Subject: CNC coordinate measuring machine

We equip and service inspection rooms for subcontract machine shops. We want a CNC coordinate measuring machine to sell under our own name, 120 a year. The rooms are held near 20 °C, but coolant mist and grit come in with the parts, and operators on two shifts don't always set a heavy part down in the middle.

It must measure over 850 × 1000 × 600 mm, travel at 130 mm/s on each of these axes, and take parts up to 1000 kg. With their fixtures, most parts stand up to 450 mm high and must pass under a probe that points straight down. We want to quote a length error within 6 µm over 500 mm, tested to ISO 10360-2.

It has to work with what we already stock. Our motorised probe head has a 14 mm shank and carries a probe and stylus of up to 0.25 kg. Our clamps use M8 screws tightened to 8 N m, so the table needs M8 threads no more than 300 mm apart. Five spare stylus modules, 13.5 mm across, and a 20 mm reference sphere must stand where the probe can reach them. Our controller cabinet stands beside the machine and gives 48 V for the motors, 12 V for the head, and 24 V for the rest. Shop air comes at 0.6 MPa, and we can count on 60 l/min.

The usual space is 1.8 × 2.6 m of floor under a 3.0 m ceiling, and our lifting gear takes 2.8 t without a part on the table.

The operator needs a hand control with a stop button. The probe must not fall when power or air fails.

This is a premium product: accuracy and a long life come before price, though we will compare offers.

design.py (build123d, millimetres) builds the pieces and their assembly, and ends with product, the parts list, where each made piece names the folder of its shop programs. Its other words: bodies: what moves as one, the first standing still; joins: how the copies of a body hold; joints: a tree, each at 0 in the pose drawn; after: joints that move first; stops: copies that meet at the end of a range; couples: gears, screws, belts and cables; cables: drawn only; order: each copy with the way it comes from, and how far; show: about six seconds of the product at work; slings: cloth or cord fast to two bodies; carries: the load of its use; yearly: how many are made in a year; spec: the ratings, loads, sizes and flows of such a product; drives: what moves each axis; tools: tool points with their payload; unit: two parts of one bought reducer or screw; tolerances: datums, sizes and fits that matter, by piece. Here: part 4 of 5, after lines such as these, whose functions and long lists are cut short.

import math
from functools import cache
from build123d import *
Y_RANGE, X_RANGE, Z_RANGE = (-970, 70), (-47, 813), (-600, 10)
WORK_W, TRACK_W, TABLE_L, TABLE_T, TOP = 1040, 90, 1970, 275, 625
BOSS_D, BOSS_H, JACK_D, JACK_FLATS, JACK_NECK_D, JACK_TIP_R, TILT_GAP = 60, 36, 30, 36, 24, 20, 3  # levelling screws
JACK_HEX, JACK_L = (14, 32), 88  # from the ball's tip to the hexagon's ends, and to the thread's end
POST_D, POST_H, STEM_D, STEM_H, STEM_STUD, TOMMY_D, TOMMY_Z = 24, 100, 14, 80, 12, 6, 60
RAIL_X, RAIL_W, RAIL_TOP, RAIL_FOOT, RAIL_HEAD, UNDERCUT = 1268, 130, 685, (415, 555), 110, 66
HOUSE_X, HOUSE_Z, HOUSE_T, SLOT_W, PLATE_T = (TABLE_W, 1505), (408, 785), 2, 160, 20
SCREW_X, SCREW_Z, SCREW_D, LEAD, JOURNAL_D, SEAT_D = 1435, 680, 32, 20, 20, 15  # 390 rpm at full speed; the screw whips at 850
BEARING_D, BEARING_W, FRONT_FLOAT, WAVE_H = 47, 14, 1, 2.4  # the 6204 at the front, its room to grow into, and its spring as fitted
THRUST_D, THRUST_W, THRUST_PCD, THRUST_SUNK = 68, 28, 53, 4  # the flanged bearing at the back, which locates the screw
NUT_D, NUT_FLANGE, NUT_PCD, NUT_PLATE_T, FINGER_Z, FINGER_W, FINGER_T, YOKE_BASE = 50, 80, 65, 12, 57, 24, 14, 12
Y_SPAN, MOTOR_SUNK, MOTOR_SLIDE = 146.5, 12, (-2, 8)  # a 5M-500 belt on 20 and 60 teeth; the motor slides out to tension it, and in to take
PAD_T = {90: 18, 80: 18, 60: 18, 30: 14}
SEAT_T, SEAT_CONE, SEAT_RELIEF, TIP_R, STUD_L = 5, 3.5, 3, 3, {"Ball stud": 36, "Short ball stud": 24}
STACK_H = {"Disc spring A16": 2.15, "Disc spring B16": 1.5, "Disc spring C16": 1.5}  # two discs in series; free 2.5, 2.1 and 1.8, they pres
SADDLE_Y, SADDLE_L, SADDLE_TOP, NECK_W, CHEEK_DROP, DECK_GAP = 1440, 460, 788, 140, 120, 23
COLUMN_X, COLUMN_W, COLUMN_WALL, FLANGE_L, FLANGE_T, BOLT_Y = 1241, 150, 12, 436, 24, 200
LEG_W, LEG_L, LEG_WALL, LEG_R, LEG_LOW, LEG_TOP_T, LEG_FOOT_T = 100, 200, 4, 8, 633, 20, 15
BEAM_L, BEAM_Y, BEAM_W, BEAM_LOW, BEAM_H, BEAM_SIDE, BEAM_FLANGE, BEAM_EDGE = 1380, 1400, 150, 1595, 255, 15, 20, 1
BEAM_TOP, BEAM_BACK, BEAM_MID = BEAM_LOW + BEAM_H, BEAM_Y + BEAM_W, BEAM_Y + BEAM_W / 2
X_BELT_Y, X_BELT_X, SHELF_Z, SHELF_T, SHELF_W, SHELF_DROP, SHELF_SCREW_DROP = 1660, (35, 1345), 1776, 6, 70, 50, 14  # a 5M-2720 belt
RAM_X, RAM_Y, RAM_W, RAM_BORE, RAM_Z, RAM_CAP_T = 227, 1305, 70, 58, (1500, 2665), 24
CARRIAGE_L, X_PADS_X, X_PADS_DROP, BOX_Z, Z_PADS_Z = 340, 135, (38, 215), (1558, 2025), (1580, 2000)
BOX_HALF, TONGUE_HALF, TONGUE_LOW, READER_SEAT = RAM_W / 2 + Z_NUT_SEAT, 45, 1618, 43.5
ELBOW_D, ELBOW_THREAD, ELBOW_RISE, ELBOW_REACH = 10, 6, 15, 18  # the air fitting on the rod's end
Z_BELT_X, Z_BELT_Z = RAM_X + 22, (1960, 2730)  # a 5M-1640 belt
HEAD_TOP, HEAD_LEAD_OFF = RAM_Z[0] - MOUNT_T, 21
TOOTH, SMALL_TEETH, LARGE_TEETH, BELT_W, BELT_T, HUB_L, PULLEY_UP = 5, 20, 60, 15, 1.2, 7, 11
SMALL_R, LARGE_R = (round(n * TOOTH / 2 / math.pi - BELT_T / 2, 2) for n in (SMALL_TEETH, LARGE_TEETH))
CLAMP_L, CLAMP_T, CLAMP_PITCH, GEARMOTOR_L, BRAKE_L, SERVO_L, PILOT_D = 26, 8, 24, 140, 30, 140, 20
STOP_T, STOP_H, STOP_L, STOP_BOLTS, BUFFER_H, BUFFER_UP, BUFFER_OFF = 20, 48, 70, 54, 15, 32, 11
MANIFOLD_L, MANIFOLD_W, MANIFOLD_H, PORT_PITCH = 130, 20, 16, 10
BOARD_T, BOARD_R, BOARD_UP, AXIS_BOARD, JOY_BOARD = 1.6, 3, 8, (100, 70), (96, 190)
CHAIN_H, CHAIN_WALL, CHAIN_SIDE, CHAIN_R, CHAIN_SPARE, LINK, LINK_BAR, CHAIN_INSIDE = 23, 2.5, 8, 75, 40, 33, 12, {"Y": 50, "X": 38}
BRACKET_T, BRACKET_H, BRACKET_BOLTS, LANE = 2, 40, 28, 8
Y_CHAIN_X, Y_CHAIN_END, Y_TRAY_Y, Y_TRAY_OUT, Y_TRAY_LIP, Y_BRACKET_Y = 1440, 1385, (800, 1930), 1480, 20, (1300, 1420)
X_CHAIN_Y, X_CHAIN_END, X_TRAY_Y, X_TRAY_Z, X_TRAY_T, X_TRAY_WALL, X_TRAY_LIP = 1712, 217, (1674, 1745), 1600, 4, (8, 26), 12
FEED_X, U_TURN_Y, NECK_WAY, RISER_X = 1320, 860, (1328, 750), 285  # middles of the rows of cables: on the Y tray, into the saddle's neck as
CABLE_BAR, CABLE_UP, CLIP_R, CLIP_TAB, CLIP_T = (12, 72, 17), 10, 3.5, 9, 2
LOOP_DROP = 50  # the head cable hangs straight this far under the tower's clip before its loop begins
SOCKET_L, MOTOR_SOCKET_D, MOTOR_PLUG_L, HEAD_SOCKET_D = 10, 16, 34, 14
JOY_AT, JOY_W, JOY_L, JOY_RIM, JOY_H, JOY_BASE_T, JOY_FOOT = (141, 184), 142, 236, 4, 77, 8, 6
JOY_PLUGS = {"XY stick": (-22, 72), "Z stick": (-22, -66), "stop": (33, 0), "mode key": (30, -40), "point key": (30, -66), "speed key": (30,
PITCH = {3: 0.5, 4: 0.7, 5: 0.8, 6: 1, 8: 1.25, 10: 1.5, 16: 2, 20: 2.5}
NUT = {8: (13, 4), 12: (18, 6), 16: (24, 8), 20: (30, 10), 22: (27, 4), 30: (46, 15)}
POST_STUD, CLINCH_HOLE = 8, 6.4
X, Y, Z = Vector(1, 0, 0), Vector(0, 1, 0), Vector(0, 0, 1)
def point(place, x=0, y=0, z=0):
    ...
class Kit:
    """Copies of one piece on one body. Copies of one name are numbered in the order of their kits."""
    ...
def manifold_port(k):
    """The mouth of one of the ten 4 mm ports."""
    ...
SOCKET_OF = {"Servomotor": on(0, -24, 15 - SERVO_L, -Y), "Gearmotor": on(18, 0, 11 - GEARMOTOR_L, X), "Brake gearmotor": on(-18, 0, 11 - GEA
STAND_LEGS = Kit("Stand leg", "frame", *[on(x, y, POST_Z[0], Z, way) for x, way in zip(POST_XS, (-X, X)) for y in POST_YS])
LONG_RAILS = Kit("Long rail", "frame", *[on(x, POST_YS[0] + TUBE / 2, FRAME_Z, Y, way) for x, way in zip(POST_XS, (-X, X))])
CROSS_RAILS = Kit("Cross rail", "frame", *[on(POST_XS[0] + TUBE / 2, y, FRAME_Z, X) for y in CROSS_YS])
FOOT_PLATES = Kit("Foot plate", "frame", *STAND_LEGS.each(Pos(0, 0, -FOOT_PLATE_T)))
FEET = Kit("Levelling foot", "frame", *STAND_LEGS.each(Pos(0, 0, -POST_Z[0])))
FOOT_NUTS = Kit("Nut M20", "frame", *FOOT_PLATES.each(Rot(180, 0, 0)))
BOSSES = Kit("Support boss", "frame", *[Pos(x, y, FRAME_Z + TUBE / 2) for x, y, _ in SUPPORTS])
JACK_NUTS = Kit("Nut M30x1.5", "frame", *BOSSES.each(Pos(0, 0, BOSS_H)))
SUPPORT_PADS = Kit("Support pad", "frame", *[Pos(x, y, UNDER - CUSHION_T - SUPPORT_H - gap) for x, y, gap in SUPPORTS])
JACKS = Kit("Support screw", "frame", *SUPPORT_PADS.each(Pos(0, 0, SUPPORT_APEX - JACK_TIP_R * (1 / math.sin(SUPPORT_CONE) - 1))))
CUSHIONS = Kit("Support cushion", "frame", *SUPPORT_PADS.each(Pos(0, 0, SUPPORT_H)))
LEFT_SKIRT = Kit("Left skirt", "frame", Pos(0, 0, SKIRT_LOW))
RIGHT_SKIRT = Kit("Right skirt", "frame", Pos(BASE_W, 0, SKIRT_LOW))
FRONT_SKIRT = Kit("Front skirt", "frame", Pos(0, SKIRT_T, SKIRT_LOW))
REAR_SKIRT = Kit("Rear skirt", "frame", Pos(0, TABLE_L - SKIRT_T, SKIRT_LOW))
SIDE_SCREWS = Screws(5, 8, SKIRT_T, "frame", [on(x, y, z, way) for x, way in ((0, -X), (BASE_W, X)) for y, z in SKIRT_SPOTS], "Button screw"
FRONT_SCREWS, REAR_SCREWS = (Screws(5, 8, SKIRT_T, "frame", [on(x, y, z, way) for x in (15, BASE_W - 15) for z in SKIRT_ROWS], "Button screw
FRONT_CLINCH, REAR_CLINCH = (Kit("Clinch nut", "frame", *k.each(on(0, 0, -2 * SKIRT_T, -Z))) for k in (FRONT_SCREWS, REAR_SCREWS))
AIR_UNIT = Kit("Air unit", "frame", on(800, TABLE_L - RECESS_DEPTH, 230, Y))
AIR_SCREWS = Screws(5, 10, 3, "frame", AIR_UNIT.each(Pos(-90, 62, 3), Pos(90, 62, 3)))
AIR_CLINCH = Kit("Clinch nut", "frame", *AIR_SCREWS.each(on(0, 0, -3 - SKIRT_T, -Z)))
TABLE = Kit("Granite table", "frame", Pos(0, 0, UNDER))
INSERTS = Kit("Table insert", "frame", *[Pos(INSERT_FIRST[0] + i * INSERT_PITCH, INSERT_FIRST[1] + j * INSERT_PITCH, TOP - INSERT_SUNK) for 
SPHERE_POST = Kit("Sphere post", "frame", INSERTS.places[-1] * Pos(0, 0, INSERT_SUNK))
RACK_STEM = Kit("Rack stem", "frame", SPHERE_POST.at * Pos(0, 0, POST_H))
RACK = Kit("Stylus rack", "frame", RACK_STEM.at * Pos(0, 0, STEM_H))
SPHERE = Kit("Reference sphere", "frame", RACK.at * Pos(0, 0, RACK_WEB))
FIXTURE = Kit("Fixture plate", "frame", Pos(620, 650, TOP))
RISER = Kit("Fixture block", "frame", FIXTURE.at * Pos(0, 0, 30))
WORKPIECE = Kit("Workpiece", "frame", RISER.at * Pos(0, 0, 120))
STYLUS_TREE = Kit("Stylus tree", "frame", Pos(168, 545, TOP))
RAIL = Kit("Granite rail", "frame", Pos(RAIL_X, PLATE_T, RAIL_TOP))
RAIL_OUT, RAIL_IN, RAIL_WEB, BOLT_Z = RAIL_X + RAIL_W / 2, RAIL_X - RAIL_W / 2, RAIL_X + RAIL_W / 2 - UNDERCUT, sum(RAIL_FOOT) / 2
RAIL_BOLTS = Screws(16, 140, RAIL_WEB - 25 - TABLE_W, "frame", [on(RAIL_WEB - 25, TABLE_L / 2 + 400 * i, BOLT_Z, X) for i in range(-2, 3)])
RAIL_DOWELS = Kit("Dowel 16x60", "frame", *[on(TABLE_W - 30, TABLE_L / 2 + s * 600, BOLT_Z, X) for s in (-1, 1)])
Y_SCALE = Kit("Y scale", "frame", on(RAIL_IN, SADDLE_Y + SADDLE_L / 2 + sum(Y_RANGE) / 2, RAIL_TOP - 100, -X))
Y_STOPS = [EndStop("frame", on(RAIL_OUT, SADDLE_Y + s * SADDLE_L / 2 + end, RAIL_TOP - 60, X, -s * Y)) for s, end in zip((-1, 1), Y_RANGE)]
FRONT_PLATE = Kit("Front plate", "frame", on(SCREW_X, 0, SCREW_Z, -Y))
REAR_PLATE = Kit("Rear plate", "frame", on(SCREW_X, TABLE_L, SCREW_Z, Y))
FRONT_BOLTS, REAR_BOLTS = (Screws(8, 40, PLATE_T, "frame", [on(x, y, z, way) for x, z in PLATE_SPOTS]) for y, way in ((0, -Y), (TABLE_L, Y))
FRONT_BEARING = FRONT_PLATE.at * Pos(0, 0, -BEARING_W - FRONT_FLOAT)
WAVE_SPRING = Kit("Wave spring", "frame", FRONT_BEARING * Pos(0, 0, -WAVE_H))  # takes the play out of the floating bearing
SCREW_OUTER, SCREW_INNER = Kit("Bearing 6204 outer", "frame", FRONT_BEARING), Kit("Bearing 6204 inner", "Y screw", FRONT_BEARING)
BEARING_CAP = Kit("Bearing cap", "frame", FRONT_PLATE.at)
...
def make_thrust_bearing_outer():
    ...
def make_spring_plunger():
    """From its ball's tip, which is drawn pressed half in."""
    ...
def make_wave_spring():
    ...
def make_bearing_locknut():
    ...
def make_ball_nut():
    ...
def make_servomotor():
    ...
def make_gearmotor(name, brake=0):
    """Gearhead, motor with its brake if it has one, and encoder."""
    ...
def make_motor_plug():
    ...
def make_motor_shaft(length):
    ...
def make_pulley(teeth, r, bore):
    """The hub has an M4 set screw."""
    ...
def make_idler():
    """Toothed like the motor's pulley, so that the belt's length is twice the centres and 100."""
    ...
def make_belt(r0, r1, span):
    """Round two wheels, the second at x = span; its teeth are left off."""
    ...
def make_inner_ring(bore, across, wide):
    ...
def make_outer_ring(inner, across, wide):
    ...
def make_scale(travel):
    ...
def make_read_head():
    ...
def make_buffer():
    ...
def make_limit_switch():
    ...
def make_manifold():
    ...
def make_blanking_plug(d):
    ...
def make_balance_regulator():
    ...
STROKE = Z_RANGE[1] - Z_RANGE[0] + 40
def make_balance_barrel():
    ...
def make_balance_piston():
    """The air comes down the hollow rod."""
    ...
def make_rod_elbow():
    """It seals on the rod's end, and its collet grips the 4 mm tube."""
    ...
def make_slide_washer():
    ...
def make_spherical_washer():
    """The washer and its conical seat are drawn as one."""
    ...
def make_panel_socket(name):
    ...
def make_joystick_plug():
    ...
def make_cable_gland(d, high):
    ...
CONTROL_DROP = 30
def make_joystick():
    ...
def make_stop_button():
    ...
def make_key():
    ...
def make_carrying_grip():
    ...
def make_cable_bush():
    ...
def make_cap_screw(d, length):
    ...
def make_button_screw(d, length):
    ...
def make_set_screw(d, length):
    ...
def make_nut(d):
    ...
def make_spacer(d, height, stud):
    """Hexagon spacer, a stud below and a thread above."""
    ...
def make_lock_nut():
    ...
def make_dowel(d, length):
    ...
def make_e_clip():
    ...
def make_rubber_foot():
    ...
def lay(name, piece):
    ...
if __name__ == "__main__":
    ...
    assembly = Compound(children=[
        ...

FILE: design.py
        *lay("Sphere post", make_sphere_post()),  # Sphere post
        *lay("Rack stem", make_rack_stem()),  # Rack stem
        *lay("Stylus rack", make_stylus_rack()),  # Stylus rack
        *lay("Reference sphere", make_reference_sphere()),  # Reference sphere
        *lay("Fixture plate", make_fixture_plate()),  # Fixture plate
        *lay("Fixture block", make_fixture_block()),  # Fixture block
        *lay("Workpiece", make_workpiece()),  # Workpiece
        *lay("Stylus tree", make_stylus_tree()),  # Stylus tree
        *lay("Granite rail", make_granite_rail()),  # Granite rail
        *lay("Cap screw M16x140", make_cap_screw(16, 140)),  # Cap screw M16x140
        *lay("Dowel 16x60", make_dowel(16, 60)),  # Dowel 16x60
        *lay("Y scale", make_scale(Y_RANGE[1] - Y_RANGE[0])),  # Y scale
        *lay("Stop block", make_stop_block()),  # Stop block
        *lay("Cap screw M6x55", make_cap_screw(6, 55)),  # Cap screw M6x55
        *lay("Buffer", make_buffer()),  # Buffer
        *lay("Limit switch", make_limit_switch()),  # Limit switch
        *lay("Nut M8x1", make_nut(8)),  # Nut M8x1
        *lay("Front plate", make_front_plate()),  # Front plate
        *lay("Rear plate", make_rear_plate()),  # Rear plate
        *lay("Cap screw M8x40", make_cap_screw(8, 40)),  # Cap screw M8x40
        *lay("Bearing 6204 outer", make_outer_ring(28.6, BEARING_D, BEARING_W)),  # Bearing 6204 outer
        *lay("Bearing 6204 inner", make_inner_ring(JOURNAL_D, 28.6, BEARING_W)),  # Bearing 6204 inner
        *lay("Bearing cap", make_bearing_cap()),  # Bearing cap
        *lay("Wave spring", make_wave_spring()),  # Wave spring
        *lay("Cap screw M4x14", make_cap_screw(4, 14)),  # Cap screw M4x14
        *lay("Thrust bearing outer", make_thrust_bearing_outer()),  # Thrust bearing outer
        *lay("Thrust bearing inner", make_inner_ring(JOURNAL_D, 31, THRUST_W)),  # Thrust bearing inner
        *lay("Cap screw M6x40", make_cap_screw(6, 40)),  # Cap screw M6x40
        *lay("Ball screw", make_ball_screw()),  # Ball screw
        *lay("Bearing locknut", make_bearing_locknut()),  # Bearing locknut
        *lay("Servomotor", make_servomotor()),  # Servomotor
        *lay("Servomotor shaft", make_motor_shaft(40)),  # Servomotor shaft
        *lay("Motor plug", make_motor_plug()),  # Motor plug
        *lay("Cap screw M5x16", make_cap_screw(5, 16)),  # Cap screw M5x16
        *lay("Pulley 20", make_pulley(SMALL_TEETH, SMALL_R, 12)),  # Pulley 20
        *lay("Set screw M4x6", make_set_screw(4, 6)),  # Set screw M4x6
        *lay("Y belt", make_belt(SMALL_R, LARGE_R, Y_SPAN)),  # Y belt
        *lay("Pulley 60", make_pulley(LARGE_TEETH, LARGE_R, SEAT_D)),  # Pulley 60
        *lay("Axis board", make_axis_board()),  # Axis board
        *lay("Board spacer M3x6", make_spacer(3, BOARD_UP, 6)),  # Board spacer M3x6
        *lay("Cap screw M3x6", make_cap_screw(3, 6)),  # Cap screw M3x6
        *lay("Inner cover", make_inner_cover()),  # Inner cover
        *lay("Outer cover", make_outer_cover()),  # Outer cover
        *lay("Button screw M5x10", make_button_screw(5, 10)),  # Button screw M5x10
        *lay("Front cap", make_front_cap()),  # Front cap
        *lay("Rear hood", make_rear_hood()),  # Rear hood
        *lay("Spacer M5x65", make_spacer(5, 65, POST_STUD)),  # Spacer M5x65
        *lay("Spacer M5x105", make_spacer(5, 105, POST_STUD)),  # Spacer M5x105
        *lay("Spacer M5x150", make_spacer(5, 150, POST_STUD)),  # Spacer M5x150
        *lay("Connector panel", make_connector_panel()),  # Connector panel
        *lay("Spacer M5x140", make_spacer(5, 140, POST_STUD)),  # Spacer M5x140
        *lay("Motor socket", make_panel_socket("Motor socket")),  # Motor socket
        *lay("Signal socket", make_panel_socket("Signal socket")),  # Signal socket
        *lay("Head socket", make_panel_socket("Head socket")),  # Head socket
        *lay("Joystick socket", make_panel_socket("Joystick socket")),  # Joystick socket
        *lay("Joystick plug", make_joystick_plug()),  # Joystick plug
        *lay("Cable gland", make_cable_gland(16, 25)),  # Cable gland
        *lay("Panel nut", make_nut(22)),  # Panel nut
        *lay("Nut M16x1.5", make_nut(16)),  # Nut M16x1.5
        *lay("Front bellows", make_bellows(SADDLE_Y - SADDLE_L / 2 - PLATE_T)),  # Front bellows
        *lay("Rear bellows", make_bellows(TABLE_L - PLATE_T - SADDLE_Y - SADDLE_L / 2)),  # Rear bellows
        *lay("Saddle", make_saddle()),  # Saddle
        *lay("Air pad 90", make_air_pad(90)),  # Air pad 90
        *lay("Air pad 80", make_air_pad(80)),  # Air pad 80
        *lay("Hose barb", make_hose_barb()),  # Hose barb
        *lay("Orifice", make_orifice()),  # Orifice
        *lay("Ball seat", make_ball_seat()),  # Ball seat
        *lay("Ball stud", make_ball_stud(STUD_L["Ball stud"])),  # Ball stud
        *lay("Nut M12x1", make_nut(12)),  # Nut M12x1
        *lay("Disc spring A16", make_disc_springs(0.9, STACK_H["Disc spring A16"])),  # Disc spring A16
        *lay("Disc spring B16", make_disc_springs(0.6, STACK_H["Disc spring B16"])),  # Disc spring B16
        *lay("Saddle keeper", make_saddle_keeper()),  # Saddle keeper
        *lay("Cap screw M8x50", make_cap_screw(8, 50)),  # Cap screw M8x50
        *lay("Manifold", make_manifold()),  # Manifold
        *lay("Blanking plug", make_blanking_plug(4)),  # Blanking plug
        *lay("End plug", make_blanking_plug(8)),  # End plug
        *lay("Cap screw M4x25", make_cap_screw(4, 25)),  # Cap screw M4x25
        *lay("Read head", make_read_head()),  # Read head
        *lay("Cap screw M4x16", make_cap_screw(4, 16)),  # Cap screw M4x16
        *lay("Nut yoke", make_nut_yoke()),  # Nut yoke
        *lay("Cap screw M8x25", make_cap_screw(8, 25)),  # Cap screw M8x25
        *lay("Ball nut", make_ball_nut()),  # Ball nut
        *lay("Nut plate", make_nut_plate()),  # Nut plate
        *lay("Anvil", make_anvil()),  # Anvil
        *lay("Dowel 8x24", make_dowel(8, 24)),  # Dowel 8x24
        *lay("Set screw M6x10", make_set_screw(6, 10)),  # Set screw M6x10
        *lay("Spring plunger", make_spring_plunger()),  # Spring plunger
        *lay("Thrust stud", make_thrust_stud()),  # Thrust stud
        *lay("Y tray", make_y_tray()),  # Y tray
        *lay("Y chain bracket", make_y_chain_bracket()),  # Y chain bracket
        *lay("Y chain lower run", make_chain_run(Y_CHAIN, Y_CHAIN.lower_run, 1)),  # Y chain lower run
        *lay("Y chain upper run", make_chain_run(Y_CHAIN, Y_CHAIN.upper_run, -1)),  # Y chain upper run
        *lay("Cable clamp", make_cable_clamp()),  # Cable clamp

        *lay("Column", make_column()),  # Column
        *lay("Cap screw M10x45", make_cap_screw(10, 45)),  # Cap screw M10x45
        *lay("Column front cover", make_column_front_cover()),  # Column front cover
        *lay("Column rear cover", make_column_rear_cover()),  # Column rear cover
        *lay("Column head cover", make_column_head_cover()),  # Column head cover
        *lay("Leg tube", make_leg_tube()),  # Leg tube
        *lay("Leg top", make_leg_top()),  # Leg top
        *lay("Leg foot", make_leg_foot()),  # Leg foot
        *lay("Cap screw M6x25", make_cap_screw(6, 25)),  # Cap screw M6x25
        *lay("Beam", make_beam()),  # Beam
        *lay("Beam strip", make_beam_strip()),  # Beam strip
        *lay("Cap screw M10x40", make_cap_screw(10, 40)),  # Cap screw M10x40
        *lay("X scale", make_scale(X_RANGE[1] - X_RANGE[0])),  # X scale
        *lay("Beam end plate", make_beam_end_plate()),  # Beam end plate
        *lay("Cap screw M6x20", make_cap_screw(6, 20)),  # Cap screw M6x20
        *lay("Idler shelf", make_idler_shelf()),  # Idler shelf
        *lay("Motor shelf", make_motor_shelf()),  # Motor shelf
        *lay("Cap screw M6x16", make_cap_screw(6, 16)),  # Cap screw M6x16
        *lay("Gearmotor", make_gearmotor("Gearmotor")),  # Gearmotor
        *lay("Gearmotor shaft", make_motor_shaft(37)),  # Gearmotor shaft
        *lay("Cap screw M4x12", make_cap_screw(4, 12)),  # Cap screw M4x12
        *lay("Idler axle", make_idler_axle()),  # Idler axle
        *lay("Cap screw M5x55", make_cap_screw(5, 55)),  # Cap screw M5x55
        *lay("Nut M8", make_nut(8)),  # Nut M8
        *lay("Idler", make_idler()),  # Idler
        *lay("Bearing 608 inner", make_inner_ring(8, 12.5, 7)),  # Bearing 608 inner
        *lay("Bearing 608 outer", make_outer_ring(12.5, 22, 7)),  # Bearing 608 outer
        *lay("E-clip", make_e_clip()),  # E-clip
        *lay("X belt", make_belt(SMALL_R, SMALL_R, X_BELT_X[1] - X_BELT_X[0])),  # X belt
        *lay("X tray", make_x_tray()),  # X tray
        *lay("Cap screw M4x20", make_cap_screw(4, 20)),  # Cap screw M4x20
        *lay("Drive cover", make_drive_cover()),  # Drive cover
        *lay("Belt guard", make_belt_guard()),  # Belt guard
        *lay("Button screw M4x10", make_button_screw(4, 10)),  # Button screw M4x10
        *lay("Left beam cap", make_left_beam_cap()),  # Left beam cap
        *lay("Right beam cap", make_right_beam_cap()),  # Right beam cap
        *lay("Spacer M5x25", make_spacer(5, 25, POST_STUD)),  # Spacer M5x25
        *lay("Spacer M5x75", make_spacer(5, 75, POST_STUD)),  # Spacer M5x75
        *lay("Carriage", make_carriage()),  # Carriage
        *lay("Air pad 60", make_air_pad(60)),  # Air pad 60
        *lay("Keeper", make_keeper()),  # Keeper
        *lay("Cap screw M8x80", make_cap_screw(8, 80)),  # Cap screw M8x80
        *lay("Air pad 30", make_air_pad(30)),  # Air pad 30
        *lay("Disc spring C16", make_disc_springs(0.4, STACK_H["Disc spring C16"])),  # Disc spring C16
        *lay("Short ball stud", make_ball_stud(STUD_L["Short ball stud"])),  # Short ball stud
        *lay("Belt arm", make_belt_arm()),  # Belt arm
        *lay("Belt clamp", make_belt_clamp()),  # Belt clamp
        *lay("X chain bracket", make_x_chain_bracket()),  # X chain bracket
        *lay("X chain lower run", make_chain_run(X_CHAIN, X_CHAIN.lower_run, 1)),  # X chain lower run
        *lay("X chain upper run", make_chain_run(X_CHAIN, X_CHAIN.upper_run, -1)),  # X chain upper run
        *lay("Tower", make_tower()),  # Tower
        *lay("Dowel 6x16", make_dowel(6, 16)),  # Dowel 6x16
        *lay("Tower head", make_tower_head()),  # Tower head
        *lay("Brake gearmotor", make_gearmotor("Brake gearmotor", BRAKE_L)),  # Brake gearmotor
        *lay("Brake gearmotor shaft", make_motor_shaft(37)),  # Brake gearmotor shaft
        *lay("Cap screw M5x60", make_cap_screw(5, 60)),  # Cap screw M5x60
        *lay("Z belt", make_belt(SMALL_R, SMALL_R, Z_BELT_Z[1] - Z_BELT_Z[0])),  # Z belt
        *lay("Balance regulator", make_balance_regulator()),  # Balance regulator
        *lay("Cap screw M4x10", make_cap_screw(4, 10)),  # Cap screw M4x10
        *lay("Balance piston", make_balance_piston()),  # Balance piston
        *lay("Slide washer", make_slide_washer()),  # Slide washer
        *lay("Spherical washer", make_spherical_washer()),  # Spherical washer
        *lay("Lock nut M6", make_lock_nut()),  # Lock nut M6
        *lay("Rod elbow", make_rod_elbow()),  # Rod elbow
        *lay("Cable clip", make_cable_clip()),  # Cable clip
        *lay("Ram front cover", make_ram_front_cover()),  # Ram front cover
        *lay("Ram rear cover", make_ram_rear_cover()),  # Ram rear cover
        *lay("Spacer M5x15", make_spacer(5, 15, POST_STUD)),  # Spacer M5x15
        *lay("Spacer M5x60", make_spacer(5, 60, POST_STUD)),  # Spacer M5x60
        *lay("Cable bush", make_cable_bush()),  # Cable bush
        *lay("Ram", make_ram()),  # Ram
        *lay("Z scale", make_scale(Z_RANGE[1] - Z_RANGE[0])),  # Z scale
        *lay("Ram cap", make_ram_cap()),  # Ram cap
        *lay("Cap screw M5x35", make_cap_screw(5, 35)),  # Cap screw M5x35
        *lay("Balance barrel", make_balance_barrel()),  # Balance barrel
        *lay("Head mount", make_head_mount()),  # Head mount
        *lay("Set screw M5x8", make_set_screw(5, 8)),  # Set screw M5x8
        *lay("Head case", make_head_case()),  # Head case
        *lay("Head plug", make_head_plug()),  # Head plug
        *lay("Head swivel", make_head_swivel()),  # Head swivel
        *lay("Head knuckle", make_head_knuckle()),  # Head knuckle
        *lay("Touch probe", make_touch_probe()),  # Touch probe
        *lay("Joystick case", make_joystick_case()),  # Joystick case
        *lay("Joystick base", make_joystick_base()),  # Joystick base
        *lay("Rubber foot", make_rubber_foot()),  # Rubber foot
        *lay("Joystick board", make_joystick_board()),  # Joystick board
        *lay("Joystick", make_joystick()),  # Joystick
        *lay("Stop button", make_stop_button()),  # Stop button
        *lay("Key", make_key()),  # Key
        *lay("Carrying grip", make_carrying_grip()),  # Carrying grip
        *lay("Lead gland", make_cable_gland(12, 22)),  # Lead gland
        *lay("Nut M12x1.5", make_nut(12)),  # Nut M12x1.5
    ])


# ---------------------------------------------------------------- order of assembly
def xyz(v):
    return [round(c, 4) for c in v]


def names(*kits):
    return [copy for kit in kits for copy in kit.copies]


def put(way, travel, *kits):
    return [{"put": names(*kits), "from": xyz(way), "travel": travel}]


def fit(travel, *kits, way=Z):
    """Each copy comes along an axis of its own; those that come the same way share a step."""
    steps = {}
    for kit in kits:
        for copy, place in zip(kit.copies, kit.places):
            steps.setdefault(tuple(xyz(point(place, *way) - place.position)), []).append(copy)
    return [{"put": copies, "from": list(axis), "travel": travel} for axis, copies in steps.items()]


def along(kit, *path):
    return {"put": kit.copies, "path": [xyz(move) for move in path]}


def drive_in(*kits):
    return [step for kit in kits for step in fit(kit.length + 5, kit)]


def group(name, steps, *path):
    return [{"group": name, "steps": steps}, {"put": [f"@{name}"], "path": [xyz(move) for move in path]}]


def slide_in(pads, *path):
    """Pads with orifice and barb, their springs and seat stuck in with grease, are laid on the guide or slid between it and the wall before their studs go in."""
    steps = []
    for p in pads:
        steps += group(p.pad.one, [{"put": [p.pad.one]}, *fit(10, p.jet, way=-Z), *fit(10, p.barb), *[s for kit in (*p.springs, p.seat) for s in fit(10, kit)]], *path)
    return steps


def set_pads(pads):
    return [step for p in pads for step in (*fit(40, p.stud), *fit(20, p.nut))]


def end_stop(stop, *path):
    return [*group(stop.block.one, [{"put": [stop.block.one]}, *fit(12, stop.buffer), *fit(50, stop.switch, way=-Z), *fit(20, stop.nut)], *path), *drive_in(stop.bolts)]


def board_on(b):
    return [*drive_in(b.spacers), *fit(20, b.board), *drive_in(b.screws)]


def belt_drive(d):
    """The set screw goes in with thread locker. The endless belt is laid over both wheels with the idler slid in; the tension screw then draws it to 250 N a strand, and the axle's nut is tightened."""
    steps = [*fit(45, d.case, d.output, way=-Z), *drive_in(d.screws), *fit(12, d.plug), *fit(30, d.pulley), *fit(10, d.grub), *fit(15, d.axle), *fit(12, d.nut)]
    rings = [{"put": [a, b], "from": xyz((point(d.idler.at, z=s) - d.idler.at.position)), "travel": 10} for a, b, s in zip(d.inner.copies, d.outer.copies, (-1, 1))]
    steps += group(d.idler.one, [{"put": [d.idler.one]}, *rings], point(d.idler.at, z=26) - d.idler.at.position)
    return [*steps, *fit(15, d.clip, way=-X), {"put": [d.belt.one], "in_place": "wound"}]


def sheet_on(piece, nuts, screws, move):
    return [*group(piece.one, [{"put": [piece.one]}, *fit(10, nuts)], move), *drive_in(screws)]


def chain_on(chain, *path):
    return [{"put": names(chain.lower, chain.upper), "path": [xyz(move) for move in path]}, *drive_in(chain.lower_screws, chain.upper_screws)]


def cover(kit, travel, *posts):
    return [*drive_in(*posts), *fit(travel, kit), *drive_in(*[p.screws for p in posts])]


STAND_ORDER = [
    {"put": STAND_LEGS.copies}, *put(Z, 200, LONG_RAILS), *put(Z, 200, CROSS_RAILS), *put(-Z, 20, FOOT_PLATES), *put(Z, 20, BOSSES),
    *put(-Z, 20, FOOT_NUTS), *put(-Z, 70, FEET), *put(Z, 20, JACK_NUTS), *put(Z, 60, JACKS), *put(Z, 20, SUPPORT_PADS), *put(Z, 20, CUSHIONS),
    *put(Z, 100, TABLE), *put(Z, 40, INSERTS), *put(X, 40, RAIL_DOWELS), *put(X, 50, RAIL), *drive_in(RAIL_BOLTS), *fit(10, Y_SCALE),
]
Y_ORDER = [
    *sheet_on(Y_TRAY, Y_TRAY_NUTS, Y_TRAY_SCREWS, 80 * X),
    *slide_in(Y_TOP, 50 * Z), *group("saddle", [{"put": [SADDLE.one]}, *set_pads(Y_TOP)], 150 * Z), *slide_in(Y_SIDE[::2], -200 * Y), *slide_in(Y_SIDE[1::2], 200 * Y), *set_pads(Y_SIDE),
    *put(X, 110, Y_KEEPERS), *drive_in(Y_KEEPER_BOLTS), *slide_in(Y_UNDER[:1], -100 * Y, 80 * X), *slide_in(Y_UNDER[1:], 100 * Y, 80 * X), *set_pads(Y_UNDER),
    *put(Z, 100, Y_MANIFOLD), *drive_in(Y_MANIFOLD_SCREWS), *fit(12, Y_BLANKS), *fit(20, Y_READER), *drive_in(Y_READER_SCREWS), *end_stop(Y_STOPS[0], 30 * X), *end_stop(Y_STOPS[1], 30 * X),
    *sheet_on(Y_BRACKET, Y_BRACKET_NUTS, Y_BRACKET_SCREWS, 120 * X), *chain_on(Y_CHAIN, 25 * Z, 120 * X), *fit(20, Y_CABLES), *drive_in(Y_CABLES_SCREWS), *put(X, 20, YOKE), *drive_in(YOKE_BOLTS),
    *group("ball screw", [
        {"put": names(BALL_SCREW, BALL_NUT)}, *put(-Y, 1500, NUT_PLATE), *drive_in(NUT_SCREWS), *fit(20, NUT_PIN, way=-Z), *fit(15, ANVILS, way=-Z), *put(Y, 100, THRUST_INNER, THRUST_OUTER), *fit(70, REAR_LOCKNUT),
    ], 120 * X),
    *put(-Y, 50, FRONT_PLATE), *put(Y, 70, REAR_PLATE), *drive_in(FRONT_BOLTS, REAR_BOLTS),
    *[{"put": [bolt], "path": [xyz(-50 * Y), xyz(math.copysign(25, at.position.Z - SCREW_Z) * Z), xyz(150 * X)]} for bolt, at in zip(THRUST_BOLTS.copies, THRUST_BOLTS.places)],
    *put(-Y, 60, WAVE_SPRING), *put(-Y, 60, SCREW_INNER, SCREW_OUTER),
    *fit(50, FRONT_LOCKNUT), *fit(50, BEARING_CAP), *drive_in(CAP_SCREWS), *fit(40, THRUST_STUDS), *fit(20, THRUST_NUTS), *fit(70, PIN_GRUB), *fit(70, PLUNGER),
    *fit(60, SERVO, SERVO_SHAFT, way=-Z), *drive_in(SERVO_SCREWS), *fit(12, SERVO_PLUG), *put(Y, 40, SERVO_PULLEY), *put(Y, 40, SCREW_PULLEY), *fit(10, SERVO_GRUB, SCREW_GRUB),
    {"put": [Y_BELT.one], "in_place": "wound"}, *board_on(Y_BOARD), *drive_in(PANEL_POSTS),
    *group("panel", [{"put": [PANEL.one]}, *fit(30, *SOCKETS, GLANDS), *fit(30, SOCKET_NUTS, GLAND_NUTS)], 40 * Y), *drive_in(PANEL_POSTS.screws),
]
BRIDGE_ORDER = [
    *put(Z, 20, COLUMN_DOWELS), *put(Z, 30, COLUMN), *drive_in(COLUMN_BOLTS), *put(Z, 20, BEAM_DOWELS),
    *slide_in([LEG_PAD], 50 * Z),
    *group("leg", [{"put": [LEG.one]}, *put(-Z, 50, LEG_FOOT), *put(Z, 20, LEG_TOP), *fit(50, LEG_FOOT_SCREWS, LEG_TOP_SCREWS), *fit(40, LEG_PAD.stud, way=-Z), *fit(15, LEG_PAD.nut)], 50 * Z),
    *put(Z, 30, BEAM), *fit(BEAM_H + 30, LEG_BOLTS, HEAD_BOLTS), *fit(10, BEAM_STRIP, X_SCALE),
]
CARRIAGE_ORDER = [
    *slide_in(X_TOP, 50 * Z), *group("carriage", [{"put": [CARRIAGE.one]}, *set_pads(X_TOP)], 320 * Z), *slide_in([X_FRONT[1], X_BACK[1]], -130 * Z),
    *slide_in([X_FRONT[0], X_BACK[0]], -90 * X, 100 * Z), *slide_in([X_FRONT[2], X_BACK[2]], 90 * X, 100 * Z), *set_pads(X_FRONT + X_BACK),
    *fit(20, X_MANIFOLD, Z_MANIFOLD, X_READER), *drive_in(X_MANIFOLD_SCREWS, Z_MANIFOLD_SCREWS, X_READER_SCREWS), *fit(12, Z_BLANKS, END_PLUG),
    *end_stop(X_STOPS[0], 30 * Y), *end_stop(X_STOPS[1], 30 * Y), *put(Y, 20, BELT_ARM), *fit(80, ARM_BOLTS), *fit(20, X_CABLES), *drive_in(X_CABLES_SCREWS),
    *[{"put": [copy], "from": xyz(way), "travel": 30} for copy, (_, way) in zip(END_PLATES.copies, BEAM_ENDS)], *drive_in(END_SCREWS),
    *put(Y, 100, IDLER_SHELF, MOTOR_SHELF), *drive_in(SHELF_SCREWS), *belt_drive(X_DRIVE), *drive_in(X_DRIVE.tension), *put(Z, 60, X_CLAMP), *drive_in(X_CLAMP_SCREWS), *put(Z, 80, GUARDS), *drive_in(GUARD_SCREWS),
    *put(Y, 100, X_TRAY), *drive_in(X_TRAY_SCREWS), *sheet_on(X_BRACKET, X_BRACKET_NUTS, X_BRACKET_SCREWS, 170 * Y), *chain_on(X_CHAIN, 12 * Z, 80 * Y), *board_on(X_BOARD),
]
TOWER_ORDER = [
    {"put": [TOWER.one]}, *fit(12, BUSHES), *end_stop(Z_STOPS[0], 10 * X), *end_stop(Z_STOPS[1], 10 * X), *fit(10, TOWER_CLIP), *drive_in(TOWER_CLIP_SCREW),
    *belt_drive(Z_DRIVE), *board_on(Z_BOARD), *fit(20, REGULATOR), *drive_in(REGULATOR_SCREWS),
]
RAM_ORDER = [
    *group("ram", [{"put": [RAM_CAP.one]}, *fit(10, CAP_CLIP), *drive_in(CAP_CLIP_SCREW), *put(-Z, 200, BARREL, PISTON), *put(Z, 50, LIFT_NUT), *put(-Z, 700, RAM), *drive_in(RAM_CAP_SCREWS), *fit(10, Z_SCALE)], 600 * Z),
    *slide_in(Z_LOW, -120 * Z), *slide_in(Z_HIGH, 60 * Z), *set_pads(Z_LOW + Z_HIGH), *fit(20, Z_READER), *drive_in(Z_READER_SCREWS),
    *put(-Z, 20, KEEPER), *drive_in(KEEPER_BOLTS), *slide_in([X_UNDER], 80 * X, -60 * Z), *set_pads([X_UNDER]),  # after the lower rear pad of the ram, whose stud it hides
    *group("tower", TOWER_ORDER, 120 * Y), *fit(20, TOWER_DOWELS, way=-Z), *drive_in(TOWER_BOLTS), along(Z_CLAMP, 8 * X, -40 * Y, 150 * Z), *fit(100, Z_CLAMP_SCREWS),
    *put(Z, 40, TOWER_HEAD), *drive_in(TOWER_HEAD_BOLTS, Z_DRIVE.tension), *[step for kit in (SLIDE_WASHER, SWIVEL_WASHER, PISTON_NUT, ROD_ELBOW) for step in put(Z, 25, kit)],
    *put(-Z, 30, MOUNT), *fit(40, MOUNT_SCREWS), *put(-Z, 40, HEAD_CASE, HEAD_BODY, KNUCKLE), *fit(40, SHANK_GRUB), *put(-X, 15, HEAD_PLUG), *put(-Z, 20, PROBE),
]

COVER_ORDER = [
    *put(Z, 130, FRONT_BELLOWS, REAR_BELLOWS), *put(-Y, TABLE_L + 10, INNER_COVER), *drive_in(INNER_SCREWS), *put(X, 320, OUTER_COVER), *drive_in(OUTER_SCREWS),
    *cover(FRONT_CAP, 120, CHIN_POSTS, FACE_POSTS), *cover(REAR_HOOD, 180, HOOD_POSTS),
    *cover(COLUMN_FRONT, 360, *COLUMN_SIDE_POSTS), *cover(COLUMN_REAR, 140, COLUMN_REAR_POSTS), *fit(170, COLUMN_HEAD), *drive_in(HEAD_COVER_SCREWS), *put(Y, 150, DUCT), *drive_in(DUCT_SCREWS),
    *cover(LEFT_CAP, 50, LEFT_POSTS), *cover(RIGHT_CAP, 100, RIGHT_POSTS), *cover(RAM_FRONT, 240, WING_POSTS, NOSE_POST), *cover(RAM_REAR, 360, BACK_POSTS, TOP_POST),
    *group("front skirt", [{"put": [FRONT_SKIRT.one]}, *fit(10, FRONT_CLINCH)], -150 * Y),
    *group("rear skirt", [{"put": [REAR_SKIRT.one]}, *fit(10, REAR_CLINCH, AIR_CLINCH), *fit(20, AIR_UNIT), *drive_in(AIR_SCREWS)], 150 * Y),
    *put(-X, 40, LEFT_SKIRT), *put(X, 40, RIGHT_SKIRT), *drive_in(SIDE_SCREWS, FRONT_SCREWS, REAR_SCREWS),
]
JOY_ORDER = [
    {"put": [JOY_BASE.one]}, *put(-Z, 10, JOY_FEET), *board_on(JOY_PCB), *drive_in(JOY_POSTS),
    *group("joystick case", [{"put": [JOY_CASE.one]}, *put(Z, 40, STICKS, STOP_BUTTON, KEYS), *put(-Z, 40, STICK_NUTS, KEY_NUTS), *put(Z, 10, GRIP), *drive_in(GRIP_SCREWS), *fit(10, LEAD_GLAND), *fit(10, LEAD_NUT)], 90 * Z),
    *drive_in(JOY_POSTS.screws),
]
TABLE_ORDER = [*group("joystick box", JOY_ORDER, 50 * Z), *fit(20, JOY_PLUG), *[step for kit in (SPHERE_POST, RACK_STEM, RACK, SPHERE, FIXTURE, RISER, WORKPIECE, STYLUS_TREE) for step in put(Z, 90, kit)]]


# ---------------------------------------------------------------- cables and air tubes
BLACK, GREY, AIR = "black rubber", "grey plastic", "#3a7fd0 plastic"


def route(d, finish, *way, bend=4):
    """way: corners, each run of them after the name of the body that carries it. Corners are rounded; from body to body the cable is a free loop."""
    runs, through = [], []
    for item in way:
        runs.append((item, [])) if isinstance(item, str) else runs[-1][1].append(Vector(item))
    for body, corners in runs:
        legs = [b - a for a, b in zip(corners, corners[1:])]
        room = [leg.length * (1 if k in (0, len(legs) - 1) else 0.5) for k, leg in enumerate(legs)]
        marks = [(corners[0], legs[0])]
        for k, corner in enumerate(corners[1:-1]):
            cut = min(bend * d * math.tan(math.radians(legs[k].get_angle(legs[k + 1]) / 2)), room[k], room[k + 1])
            marks += [(corner - legs[k].normalized() * cut, legs[k]), (corner + legs[k + 1].normalized() * cut, legs[k + 1])]
        marks.append((corners[-1], legs[-1]))
        through += [[body, xyz(at), xyz(heading.normalized())] for k, (at, heading) in enumerate(marks) if not k or (at - marks[k - 1][0]).length > 0.2]
    return {"d": d, "finish": finish, "through": through}


def socket(kit, out=22):
    return [point(kit.at, z=-24 - n) for n in (0, out)]


def port(bar, k, out=20):
    x, y, z = manifold_port(k)
    return [point(bar.at, x + n, y, z) for n in (0, out)]


def bar_end(bar, side, out=35):
    return [point(bar.at, 3, side * (MANIFOLD_L / 2 + 2 + n), MANIFOLD_H / 2) for n in (0, out)]


def tail(plug, out):
    return [point(plug.at, z=MOTOR_PLUG_L + n) for n in (out, 0)]


def y_chain(k):
    """Lane k of six: in at the rear plate, along the tray and round, through the chain, and up the saddle's cheek through its clamp."""
    off, low, high = (k - 2.5) * LANE, RAIL_FOOT[0] + BRACKET_T + 5, Y_CHAIN.upper.at.position.Z + CHAIN_H / 2
    feed, x, y, cheek = FEED_X - off, Y_CHAIN_X + off, NECK_WAY[0] - off, RAIL_X + CHEEK + CABLE_UP
    return [(feed, TABLE_L + 25, low), (feed, U_TURN_Y - off, low), (x, U_TURN_Y - off, low), *Y_CHAIN.way(off), (x, y, high), (cheek, y, high), (cheek, y, NECK_WAY[1])]


def column_head(k, top):
    return [(COLUMN_X, COLUMN_WAY + (2 - k) * LANE, z) for z in (1550, top)]


def up_column(k, top=1650):
    y = NECK_WAY[0] - (k - 2.5) * LANE
    return [(1255, y, NECK_WAY[1]), (1255, y, 850), (1255, y + 30, 1350), *column_head(k, top)]


def x_chain(k):
    """Lane k of four: down into the tray, through the chain, under the belt, and up the carriage's back through its clamp."""
    off, low, high = (k - 1.5) * LANE, X_TRAY_Z + X_TRAY_T + CHAIN_H / 2, X_CHAIN.upper.at.position.Z + CHAIN_H / 2
    x, y, back = RISER_X + off, X_CHAIN_Y + off, CARRIAGE_BACK + CABLE_UP
    return [(1120, y, 1650), (1020, y, low), *X_CHAIN.way(off), (x, y, high), (x, back, high), (x, back, BEAM_TOP + 5)]


def through(clip, *xs):
    return [point(clip.at, x, 0, CLIP_R) for x in xs]


BOOT_END, LEAD_TOP = point(HEAD_PLUG.at, HEAD_BOOT[-1][0], 0, HEAD_BOOT[-1][1]), RAM_Z[1] + 70
HEAD_WAY = [  # through the tower's web, in a loop from clip to clip, down the ram, and out behind the head to its plug
    *[(RAM_X + WEB_WAYS["head"][0], y, WEB_WAYS["head"][1]) for y in (1500, 1410)], *through(TOWER_CLIP, -45, LOOP_DROP), "ram", *through(CAP_CLIP, -17, 58),
    *[(RAM_X - HEAD_LEAD_OFF, RAM_Y, z) for z in (LEAD_TOP, 1950)], (RAM_X, RAM_Y + HEAD_LEAD_OFF, 1800), *[(RAM_X, RAM_Y + y, HEAD_TOP + 5) for y in (HEAD_LEAD_OFF, 63)],
    BOOT_END + (15, 63, 0), BOOT_END + (15, 0, 0), BOOT_END,
]
ROUND_BOX = [(RAM_X - 79, 1345, 0), (RAM_X - BOX_HALF - 4.5, 1300, 0), (RAM_X - BOX_HALF - 4.5, 1220, 0)]  # between the ram's box and the cover


def level(way, z):
    return [(x, y, z) for x, y, _ in way]


def web_way(name, *ys):
    return [(RAM_X + WEB_WAYS[name][0], y, WEB_WAYS[name][1]) for y in ys]


def lead_way(dx, dz, *ys):
    return [(LEAD_WAY[0] + dx, y, LEAD_WAY[1] + dz) for y in ys]


def duct_way(dy, *xs):
    return [(x, DUCT_WAY[0] + dy, DUCT_WAY[1]) for x in xs]


def reader_lead(head, x, side, out):
    return [point(head.at, x, side * (20 + n), 6) for n in (0, out)]


POWER = [
    route(7, BLACK, "frame", *socket(MOTOR_SOCKET), *lead_way(0, -5, 2005, 1930), *tail(SERVO_PLUG, 27)),
    route(7, BLACK, "frame", *socket(MOTOR_SOCKET), *y_chain(3), *up_column(3, X_DRIVE.plug.at.position.Z), *tail(X_DRIVE.plug, 12)),
    route(7, BLACK, "frame", *socket(MOTOR_SOCKET), *y_chain(4), *up_column(4), *x_chain(0), *tail(Z_DRIVE.plug, 14)),
]
SIGNALS = [
    route(7, GREY, "frame", *socket(SIGNAL_SOCKET), *Y_BOARD.plug("trunk", 45)),
    route(7, GREY, "frame", *socket(SIGNAL_SOCKET), *y_chain(1), *up_column(1, 1690), *duct_way(-4, 1320, 1450), *X_BOARD.plug("trunk", 50)),
    route(7, GREY, "frame", *socket(SIGNAL_SOCKET), *y_chain(2), *up_column(2), *x_chain(1), (RISER_X - LANE / 2, CARRIAGE_BACK + CABLE_UP, 2050), *Z_BOARD.plug("trunk", 70)),
    route(5, BLACK, "frame", *socket(HEAD_SOCKET), *y_chain(0), *up_column(0), *x_chain(2), (RISER_X + LANE / 2, CARRIAGE_BACK + CABLE_UP, 2030), *HEAD_WAY),
    route(5, BLACK, "frame", *socket(JOY_SOCKET), point(MOTOR_SOCKET.at, 0, 30, -60), *socket(SIGNAL_SOCKET)[::-1]),
    route(4, GREY, "frame", point(AIR_UNIT.at, -100, 36, 46), point(AIR_UNIT.at, -100, 36, 180), (1170, 2200, 330), *[point(GLANDS.places[1], z=z) for z in (75, -60)], *Y_BOARD.plug("valve", 45)),
    route(3, GREY, "frame", *Y_STOPS[0].lead(), *[(x, y, 520) for x, y in ((RAIL_OUT + BUFFER_UP, 180), (RAIL_WEB + 2, 180), (RAIL_WEB + 2, 1860))], *lead_way(-4, 5, 1920, 2020), *Y_BOARD.plug("low", 40)),
    route(3, GREY, "frame", *Y_STOPS[1].lead(), *lead_way(4, 5, 1900, 2030), *Y_BOARD.plug("high", 50)),
    route(3, GREY, "bridge", *X_STOPS[0].lead(), (40, *SWITCH_WAY), (-23, *SWITCH_WAY), *[(x, *BEAM_WAY) for x in (-23, BEAM_L + 45)], *X_BOARD.plug("low")),
    route(3, GREY, "bridge", *X_STOPS[1].lead(), (BEAM_L + 55, *SWITCH_WAY), *X_BOARD.plug("high", 35)),
    route(3, GREY, "carriage", *Z_STOPS[0].lead(19), *web_way("low switch", 1490), *Z_BOARD.plug("low", 45)),
    route(3, GREY, "carriage", *Z_STOPS[1].lead(9), *web_way("high switch", 1490), (RAM_X - 30, 1490, 2250), *Z_BOARD.plug("high", 40)),
    route(3, GREY, "bridge", *reader_lead(Y_READER, 15, -1, 90), (1187, 1495, RAIL_TOP + 13), (RAIL_X, 1495, RAIL_TOP + 15), (RAIL_X, 1495, 1400), (RAIL_X, 1665, 1570), (RAIL_X, 1665, 1660), *duct_way(5, 1300, 1440), *X_BOARD.plug("reader", 40)),
    route(3, GREY, "carriage", *reader_lead(X_READER, 19, -1, 166), (RAM_X + 55, 1520, 1865), (RAM_X + 55, 1520, 2090), *Z_BOARD.plug("second reader", 55)),
    route(3, GREY, "carriage", *reader_lead(Z_READER, 3, 1, 9.5), *web_way("reader", 1490), *Z_BOARD.plug("reader", 65)),
    *[route(3, GREY, "frame", *JOY_PCB.plug(name, JOY_H - CONTROL_DROP - JOY_FOOT - JOY_BASE_T - BOARD_UP - BOARD_T)) for name in JOY_PLUGS if name != "lead"],
]
FLOOR_WAY = [(217, -72), (359, -109), (506, -96), (636, -6), (876, 27), (1155, -10), (1250, -10), (1250, PANEL_Y + 110)]
JOY_LEAD = route(5, BLACK, "frame", JOY_PCB.plug("lead", 6)[0], *[point(LEAD_GLAND.at, z=z) for z in (-15, 80)], (150, -12, 300), (160, -20, 2.5), *[(x, y, 2.5) for x, y in FLOOR_WAY], *[point(JOY_SOCKET.at, z=z) for z in (110, PLUG_L)], bend=24)


def y_side_tube(pad, k):
    start, (_, barb) = port(Y_MANIFOLD, k, 15), pad.feed()
    return route(4, AIR, "bridge", *start, (start[1].X, start[1].Y, RAIL_TOP + 12), (barb.X + math.copysign(3, barb.X - RAIL_X), start[1].Y, RAIL_TOP + 12), (barb.X, start[1].Y, barb.Z), barb)


def y_under_tube(pad, k):
    """Down between the rail and the outer cheek."""
    start, (_, barb), x = port(Y_MANIFOLD, k, 15), pad.feed(), RAIL_OUT + 15
    return route(4, AIR, "bridge", *start, *[(u, start[1].Y, z) for u, z in ((start[1].X, RAIL_TOP + 12), (x, RAIL_TOP + 12), (x, barb.Z - 6), (barb.X, barb.Z - 6))], *pad.feed(30))


def x_tube(pad, k, *way):
    """Down through the deck, then by corners (y, z) below its port."""
    start = port(X_MANIFOLD, k, 26)
    return route(4, AIR, "carriage", *start, (start[1].X, start[1].Y, BEAM_TOP + 11), *[(start[0].X, *c) if len(c) == 2 else c for c in way], *pad.feed(25))


def z_tube(pad, k, *turns):
    """Through the box's window, then round the ram by its corners, or along its front."""
    start, end, lane_off = port(Z_MANIFOLD, k, 19), pad.feed(20), RAM_W / 2 + 10
    rise = (end[0].Z - start[1].Z) / (len(turns) + 1) * 0.6
    corners = [(RAM_X + s * lane_off, RAM_Y + t * lane_off, start[1].Z + rise * n) for n, (s, t) in enumerate(turns, 1)]
    corners = corners or [(start[1].X, RAM_Y - lane_off, end[0].Z + math.copysign(50, -rise))]
    return route(4, AIR, "carriage", *start, (start[1].X, RAM_Y - lane_off, start[1].Z), *corners, *end)


OVER_FRONT, OVER_BACK, PAD_ROW = (BEAM_Y - 10, BEAM_TOP + 11), (BEAM_BACK + 10, BEAM_TOP + 11), BEAM_TOP - X_PADS_DROP[0]
Z_TURNS = [((1, -1), (1, 1)), (), ((1, -1),), ((-1, -1),), ((-1, -1),)]  # to the rear, front, right and left pads
TUBES = [
    route(8, AIR, "frame", *[point(AIR_UNIT.at, x, 0, 30) for x in (-150, -200)], (1000, 2030, 230), (1190, 2200, 300), *[point(GLANDS.at, z=z) for z in (87, -50)], *y_chain(5), *bar_end(Y_MANIFOLD, -1, 65)[::-1]),
    route(6, AIR, "bridge", *bar_end(Y_MANIFOLD, 1), (1238, 1560, 1480), *column_head(-1, 1650), *x_chain(3), (RISER_X + 1.5 * LANE, CARRIAGE_BACK + CABLE_UP, 1950), (350, 1560, 1950), *bar_end(X_MANIFOLD, 1, 56)[::-1]),
    route(6, AIR, "carriage", *bar_end(X_MANIFOLD, -1), (RAM_X - 79, 1420, 1952), *level(ROUND_BOX, 1952), *bar_end(Z_MANIFOLD, 1, 60)[::-1]),
    *[route(4, AIR, "bridge", *port(Y_MANIFOLD, k, 21), (RAIL_X, port(Y_MANIFOLD, k)[0].Y, pad.feed()[1].Z), pad.feed()[1]) for pad, k in zip(Y_TOP, (1, 8))],
    *[y_side_tube(pad, k) for pad, k in zip(Y_SIDE, (3, 6, 4, 5))],
    *[y_under_tube(pad, k) for pad, k in zip(Y_UNDER, (2, 7))],
    route(4, AIR, "bridge", *port(Y_MANIFOLD, 9, 28), (1275, 1485, 1480), *[(x, BEAM_MID, z) for x, z in ((COLUMN_X, 1540), (COLUMN_X, 1635), (LEG_W / 2, 1635), (LEG_W / 2, 1500))], point(LEG_FOOT.at, 0, LEG_TUBE_Y, 100), *LEG_PAD.feed(20)),
    *[x_tube(pad, k) for pad, k in zip(X_TOP, (0, 9))],
    *[x_tube(pad, k, OVER_FRONT, *([] if pad is X_FRONT[1] else [(BEAM_Y - 6, PAD_ROW)])) for pad, k in zip(X_FRONT, (2, 4, 7))],
    *[x_tube(pad, k, OVER_BACK, *([] if pad is X_BACK[1] else [(BEAM_BACK + 6, PAD_ROW)])) for pad, k in zip(X_BACK, (1, 5, 8))],
    x_tube(X_UNDER, 6, OVER_BACK, (OVER_BACK[0], 1750), (RAM_X - 42, OVER_BACK[0], 1690), (RAM_X - 42, OVER_BACK[0], BEAM_LOW - 12)),
    *[z_tube(pad, k, *turns) for pad, k, turns in zip(Z_LOW, (4, 0, 1, 2, 3), Z_TURNS)],
    *[z_tube(pad, k, *turns) for pad, k, turns in zip(Z_HIGH, (6, 9, 8, 7), Z_TURNS)],
    route(4, AIR, "carriage", *port(X_MANIFOLD, 3), (RAM_X - 15, 1523, 2220), *[point(REGULATOR.at, 0, y, 17) for y in (-50, -20)]),
    route(4, AIR, "carriage", *[point(REGULATOR.at, 0, y, 17) for y in (20, REGULATOR.sees(ROD_ELBOW)[0].position.Y + ELBOW_RISE)], *[point(ROD_ELBOW.at, 0, ELBOW_REACH + out, ELBOW_RISE) for out in (20, 0)]),
]
CABLES = [*POWER, *SIGNALS, JOY_LEAD, *TUBES]


# ---------------------------------------------------------------- materials and threads
STEEL, SHEET, C45, STAINLESS = "mild steel S235", "steel DC01", "steel C45", "stainless steel 303"
ALU, PROFILE, SHEET_ALU, CAST_ALU = "aluminium 6061-T6", "aluminium 6063-T6", "aluminium 5052-H32", "aluminium A356"
CAST_TEMPER = "T7: solution treated at 540 C, quenched in hot water, over-aged 8 h at 225 C"  # by the foundry, before machining, so that saddle, column and carriage keep their size
CREAM, SKIRT_GREY, GRANITE, BEAM_GREY, YELLOW, BLUE_GREY = "#e6dfc8", "#6e696c", "#4a4248", "#8f8c8a", "#e3c878", "#9aa0bd"


def thread(d, pitch, start, end, place=Pos(), male=False):
    """From start to end along the axis of a place."""
    return {"male": male, "d": d, "pitch": pitch, "from": xyz(point(place, z=start)), "to": xyz(point(place, z=end))}


def tapped(piece, *kits):
    return [thread(s.d, PITCH[s.d], -s.grip, -s.length - 2 * PITCH[s.d], at) for s in kits for at in piece.sees(s)]


def stud_threads(piece, pads):
    return [thread(12, 1, 0, PAD_T[p.d] + 3 - p.nut_seat, piece.sees(p.nut)[0]) for p in pads]


def socket_thread(name, d, male=True):
    return thread(d, 1, 2, SOCKET_L, SOCKET_OF[name], male)


def made(name, material, finish, *threads):
    return {name: {"folder": name.lower().replace(" ", "_"), "material": material, "finish": finish, **({"threads": list(threads)} if threads else {})}}


def bought(name, what, material, finish, grams=None, *threads, **words):
    return {name: {"bought": what, "material": material, "finish": finish, **({"grams": grams} if grams else {}), **({"threads": list(threads)} if threads else {}), **words}}

def standard_parts():
    norms = {"Cap screw": "ISO4762", "Button screw": "ISO7380", "Set screw": "ISO4026", "Nut": "ISO4035", "Lock nut": "ISO7040", "Dowel": "ISO2338"}
    parts = {}
    for kit in Kit.listed:
        kind, _, size = kit.name.rpartition(" ")
        if kind in norms:
            parts[kit.name] = {"bought": f"{norms[kind]} {size}"}
        elif kind == "Spacer":
            high = int(size[3:])
            parts |= bought(kit.name, f"hexagon spacer M5 x {high}, male and female", "steel", "zinc steel", None, thread(5, 0.8, 0, -POST_STUD, male=True), thread(5, 0.8, high, high - 10))
    return parts


BELLOWS = "pleated bellows of coated fabric on PVC stiffeners with PTFE sliders, 100 closed and 1400 drawn out, hook-and-loop ends"
HEAD = "indexing probe head with two 12 V servo motors"
SERVO_UNIT, GEAR_UNIT = "DC servo motor 48 V 100 W with encoder", "DC servo gearmotor 48 V 60 W with encoder, strain wave gearhead size 14, 30:1, no backlash"
BRAKE_UNIT = GEAR_UNIT + ", spring-applied brake 24 V 6 W 0.3 N m"
THRUST_UNIT = f"preloaded double-row angular contact bearing for ball screws, flanged, {JOURNAL_D} x {THRUST_D} x {THRUST_W}, sealed"
SCREW_UNIT, CYLINDER = f"ground ball screw {SCREW_D} x {LEAD} with flanged nut", f"low-friction air cylinder 25 x {STROKE}, hollow rod"

PIECES = {
    **standard_parts(),
    **made("Stand leg", STEEL, f"{SKIRT_GREY} paint"),
    **made("Long rail", STEEL, f"{SKIRT_GREY} paint"),
    **made("Cross rail", STEEL, f"{SKIRT_GREY} paint"),
    **made("Foot plate", STEEL, f"{SKIRT_GREY} paint"),
    **made("Support boss", STEEL, f"{SKIRT_GREY} paint", thread(JACK_D, 1.5, 0, BOSS_H)),
    **made("Support screw", C45, "blackened steel", thread(JACK_D, 1.5, -JACK_HEX[1] - 4, -JACK_L, male=True)),
    **made("Support pad", C45, "blackened steel"),
    **made("Support cushion", "rubber NBR", "black rubber"),
    **{k: v for side in ("Left", "Right", "Front", "Rear") for k, v in made(f"{side} skirt", SHEET, f"{SKIRT_GREY} paint").items()},
    **made("Table insert", STAINLESS, "stainless steel", thread(8, 1.25, 0, -20)),
    **made("Sphere post", STAINLESS, "stainless steel", thread(8, 1.25, -3, -16, male=True), thread(8, 1.25, POST_H, POST_H - STEM_STUD - 2)),
    **made("Stop block", ALU, "aluminium"),
    **made("Front plate", ALU, "aluminium"),
    **made("Rear plate", ALU, "aluminium"),
    **made("Bearing cap", ALU, "aluminium"),
    **made("Inner cover", SHEET, f"{CREAM} paint"),
    **made("Outer cover", SHEET, f"{CREAM} paint"),
    **made("Front cap", "ABS", f"{CREAM} plastic"),
    **made("Rear hood", "ABS", f"{CREAM} plastic"),
    **made("Connector panel", SHEET_ALU, "aluminium"),
    **made("Saddle", CAST_ALU, f"{CREAM} paint", *stud_threads(SADDLE, Y_TOP + Y_SIDE)),
    **made("Saddle keeper", ALU, "aluminium", *stud_threads(Y_KEEPERS, Y_UNDER[:1])),
    **{k: v for d in PAD_T for k, v in made(f"Air pad {d}", ALU, "#55565a anodised aluminium").items()},
    **made("Ball seat", C45, "blackened steel"),
    **{k: v for name, length in STUD_L.items() for k, v in made(name, C45, "blackened steel", thread(12, 1, STUD_NECK, length, male=True)).items()},
    **made("Nut yoke", ALU, "aluminium", *[thread(12, 1, 0, -FINGER_T, at) for at in YOKE.sees(THRUST_NUTS)]),
    **made("Nut plate", C45, "blackened steel"),
    **made("Thrust stud", C45, "blackened steel", thread(12, 1, CROWNED_TIP[2], STUD_L["Ball stud"], male=True)),
    **{k: v for name in ("Y tray", "Y chain bracket", "X chain bracket") for k, v in made(name, SHEET, "zinc steel").items()},
    **made("X tray", PROFILE, "aluminium"),
    **made("Column", CAST_ALU, f"{CREAM} paint"),
    **made("Column front cover", "ABS", f"{CREAM} plastic"),
    **made("Column rear cover", "ABS", f"{BLUE_GREY} plastic"),
    **made("Leg tube", PROFILE, f"{CREAM} paint"),
    **made("Leg top", ALU, f"{CREAM} paint"),
    **made("Leg foot", ALU, "aluminium", thread(12, 1, 0, LEG_FOOT_T)),
    **made("Beam", PROFILE, f"{BEAM_GREY} anodised aluminium"),
    **made("Beam strip", SHEET_ALU, "#b8b6b4 anodised aluminium"),
    **made("Beam end plate", ALU, "aluminium"),
    **made("Idler shelf", PROFILE, "aluminium"),
    **made("Motor shelf", PROFILE, "aluminium"),
    **made("Idler axle", C45, "blackened steel"),
    **made("Belt guard", SHEET, f"{CREAM} paint"),
    **made("Drive cover", SHEET, f"{CREAM} paint"),
    **made("Left beam cap", "ABS", f"{CREAM} plastic"),
    **made("Right beam cap", "ABS", f"{CREAM} plastic"),
    **made("Carriage", CAST_ALU, f"{CREAM} paint", *stud_threads(CARRIAGE, X_TOP + X_FRONT + X_BACK + Z_LOW + Z_HIGH)),
    **made("Keeper", ALU, "aluminium", *stud_threads(KEEPER, [X_UNDER])),
    **made("Belt arm", ALU, "aluminium"),
    **made("Belt clamp", ALU, "aluminium"),
    **made("Tower", PROFILE, "aluminium"),
    **made("Tower head", ALU, "aluminium"),
    **made("Ram front cover", "ABS", f"{YELLOW} plastic"),
    **made("Ram rear cover", "ABS", f"{BLUE_GREY} plastic"),
    **made("Ram", PROFILE, f"{BEAM_GREY} anodised aluminium"),
    **made("Ram cap", ALU, "aluminium"),
    **made("Head mount", ALU, "#d8d8d8 anodised aluminium"),
    **made("Joystick case", "ABS", f"{CREAM} plastic"),
    **made("Joystick base", STEEL, "zinc steel"),
    **made("Axis board", "FR4", "green"),
    **made("Joystick board", "FR4", "green"),
    **made("Column head cover", "ABS", f"{CREAM} plastic"),
    **made("Rack stem", C45, "blackened steel", thread(8, 1.25, -3, -STEM_STUD, male=True), thread(6, 1, STEM_H, STEM_H - 10)),
    **made("Stylus rack", ALU, "#222224 anodised aluminium"),
    **bought("Granite table", "granite surface plate, lapped, with bonded M16 sockets", "granite", f"{GRANITE} stone", 1740000, *tapped(TABLE, RAIL_BOLTS)),
    **bought("Granite rail", "granite guide rail with bonded sockets and dowel bushes, lapped on its table", "granite", f"{GRANITE} stone", 191000, *tapped(RAIL, *RAIL_THREADS)),
    **bought("Levelling foot", "levelling foot M20, 80 across, 20 kN", "steel", "zinc steel", None, thread(20, 2.5, 12, 70, male=True)),
    **bought("Nut M30x1.5", "thin nut DIN 936 M30 x 1.5", "steel", "zinc steel", None, thread(30, 1.5, 0, NUT[30][1])),
    **bought("Panel nut", "panel nut M22 x 1", "brass", "nickel", None, thread(22, 1, 0, NUT[22][1])),
    "Clinch nut": {"bought": "CLINCH M5"},
    "Cable gland": {"bought": "GLAND M16"},
    "Lead gland": {"bought": "GLAND M12"},
    "Rubber foot": {"bought": "FOOT 16x6"},
    "E-clip": {"bought": "DIN6799 6"},
    **{f"Bearing {size} {ring}": {"bought": f"BEARING {size}"} for size in (6204, 608) for ring in ("inner", "outer")},
    **bought("Board spacer M3x6", "hexagon spacer M3 x 8, male and female", "brass", "nickel", None, thread(3, 0.5, 0, -6, male=True), thread(3, 0.5, BOARD_UP, BOARD_UP - 6)),
    **bought("Air unit", "air service unit G1/4 with 24 V 2 W solenoid valve and pressure switch", "aluminium", "light grey paint", 1900),
    **bought("Hose barb", "barb fitting M5 for 4 mm tube", "brass", "nickel", None, thread(5, 0.8, 0, -4, male=True)),
    **bought("Orifice", "press-in jewel orifice 0.2 in a brass holder, 3 x 2", "brass", "brass"),
    **bought("Blanking plug", "blanking plug for a 4 mm push-in port", "POM", "white plastic"),
    **bought("End plug", "blanking plug for an 8 mm push-in port", "POM", "white plastic"),
    **bought("Wave spring", "wave spring for a 47 mm bearing, free height 3.8, 130 N at 2.4", "spring steel", "blackened steel", 5),
    **bought("Bearing locknut", "ball screw locknut M20 x 1.5, 30 across flats, with locking screw", "steel", "blackened steel", None, thread(20, 1.5, 0, NUT[20][1])),
    **bought("Thrust bearing outer", THRUST_UNIT, "bearing steel", "steel", 530),
    **bought("Thrust bearing inner", THRUST_UNIT, "bearing steel", "steel", 80),
    **bought("Spring plunger", "ball spring plunger M6 x 15 with thread lock, 40 N at half its stroke", "steel", "blackened steel", 2, thread(6, 1, 1, 16, male=True)),
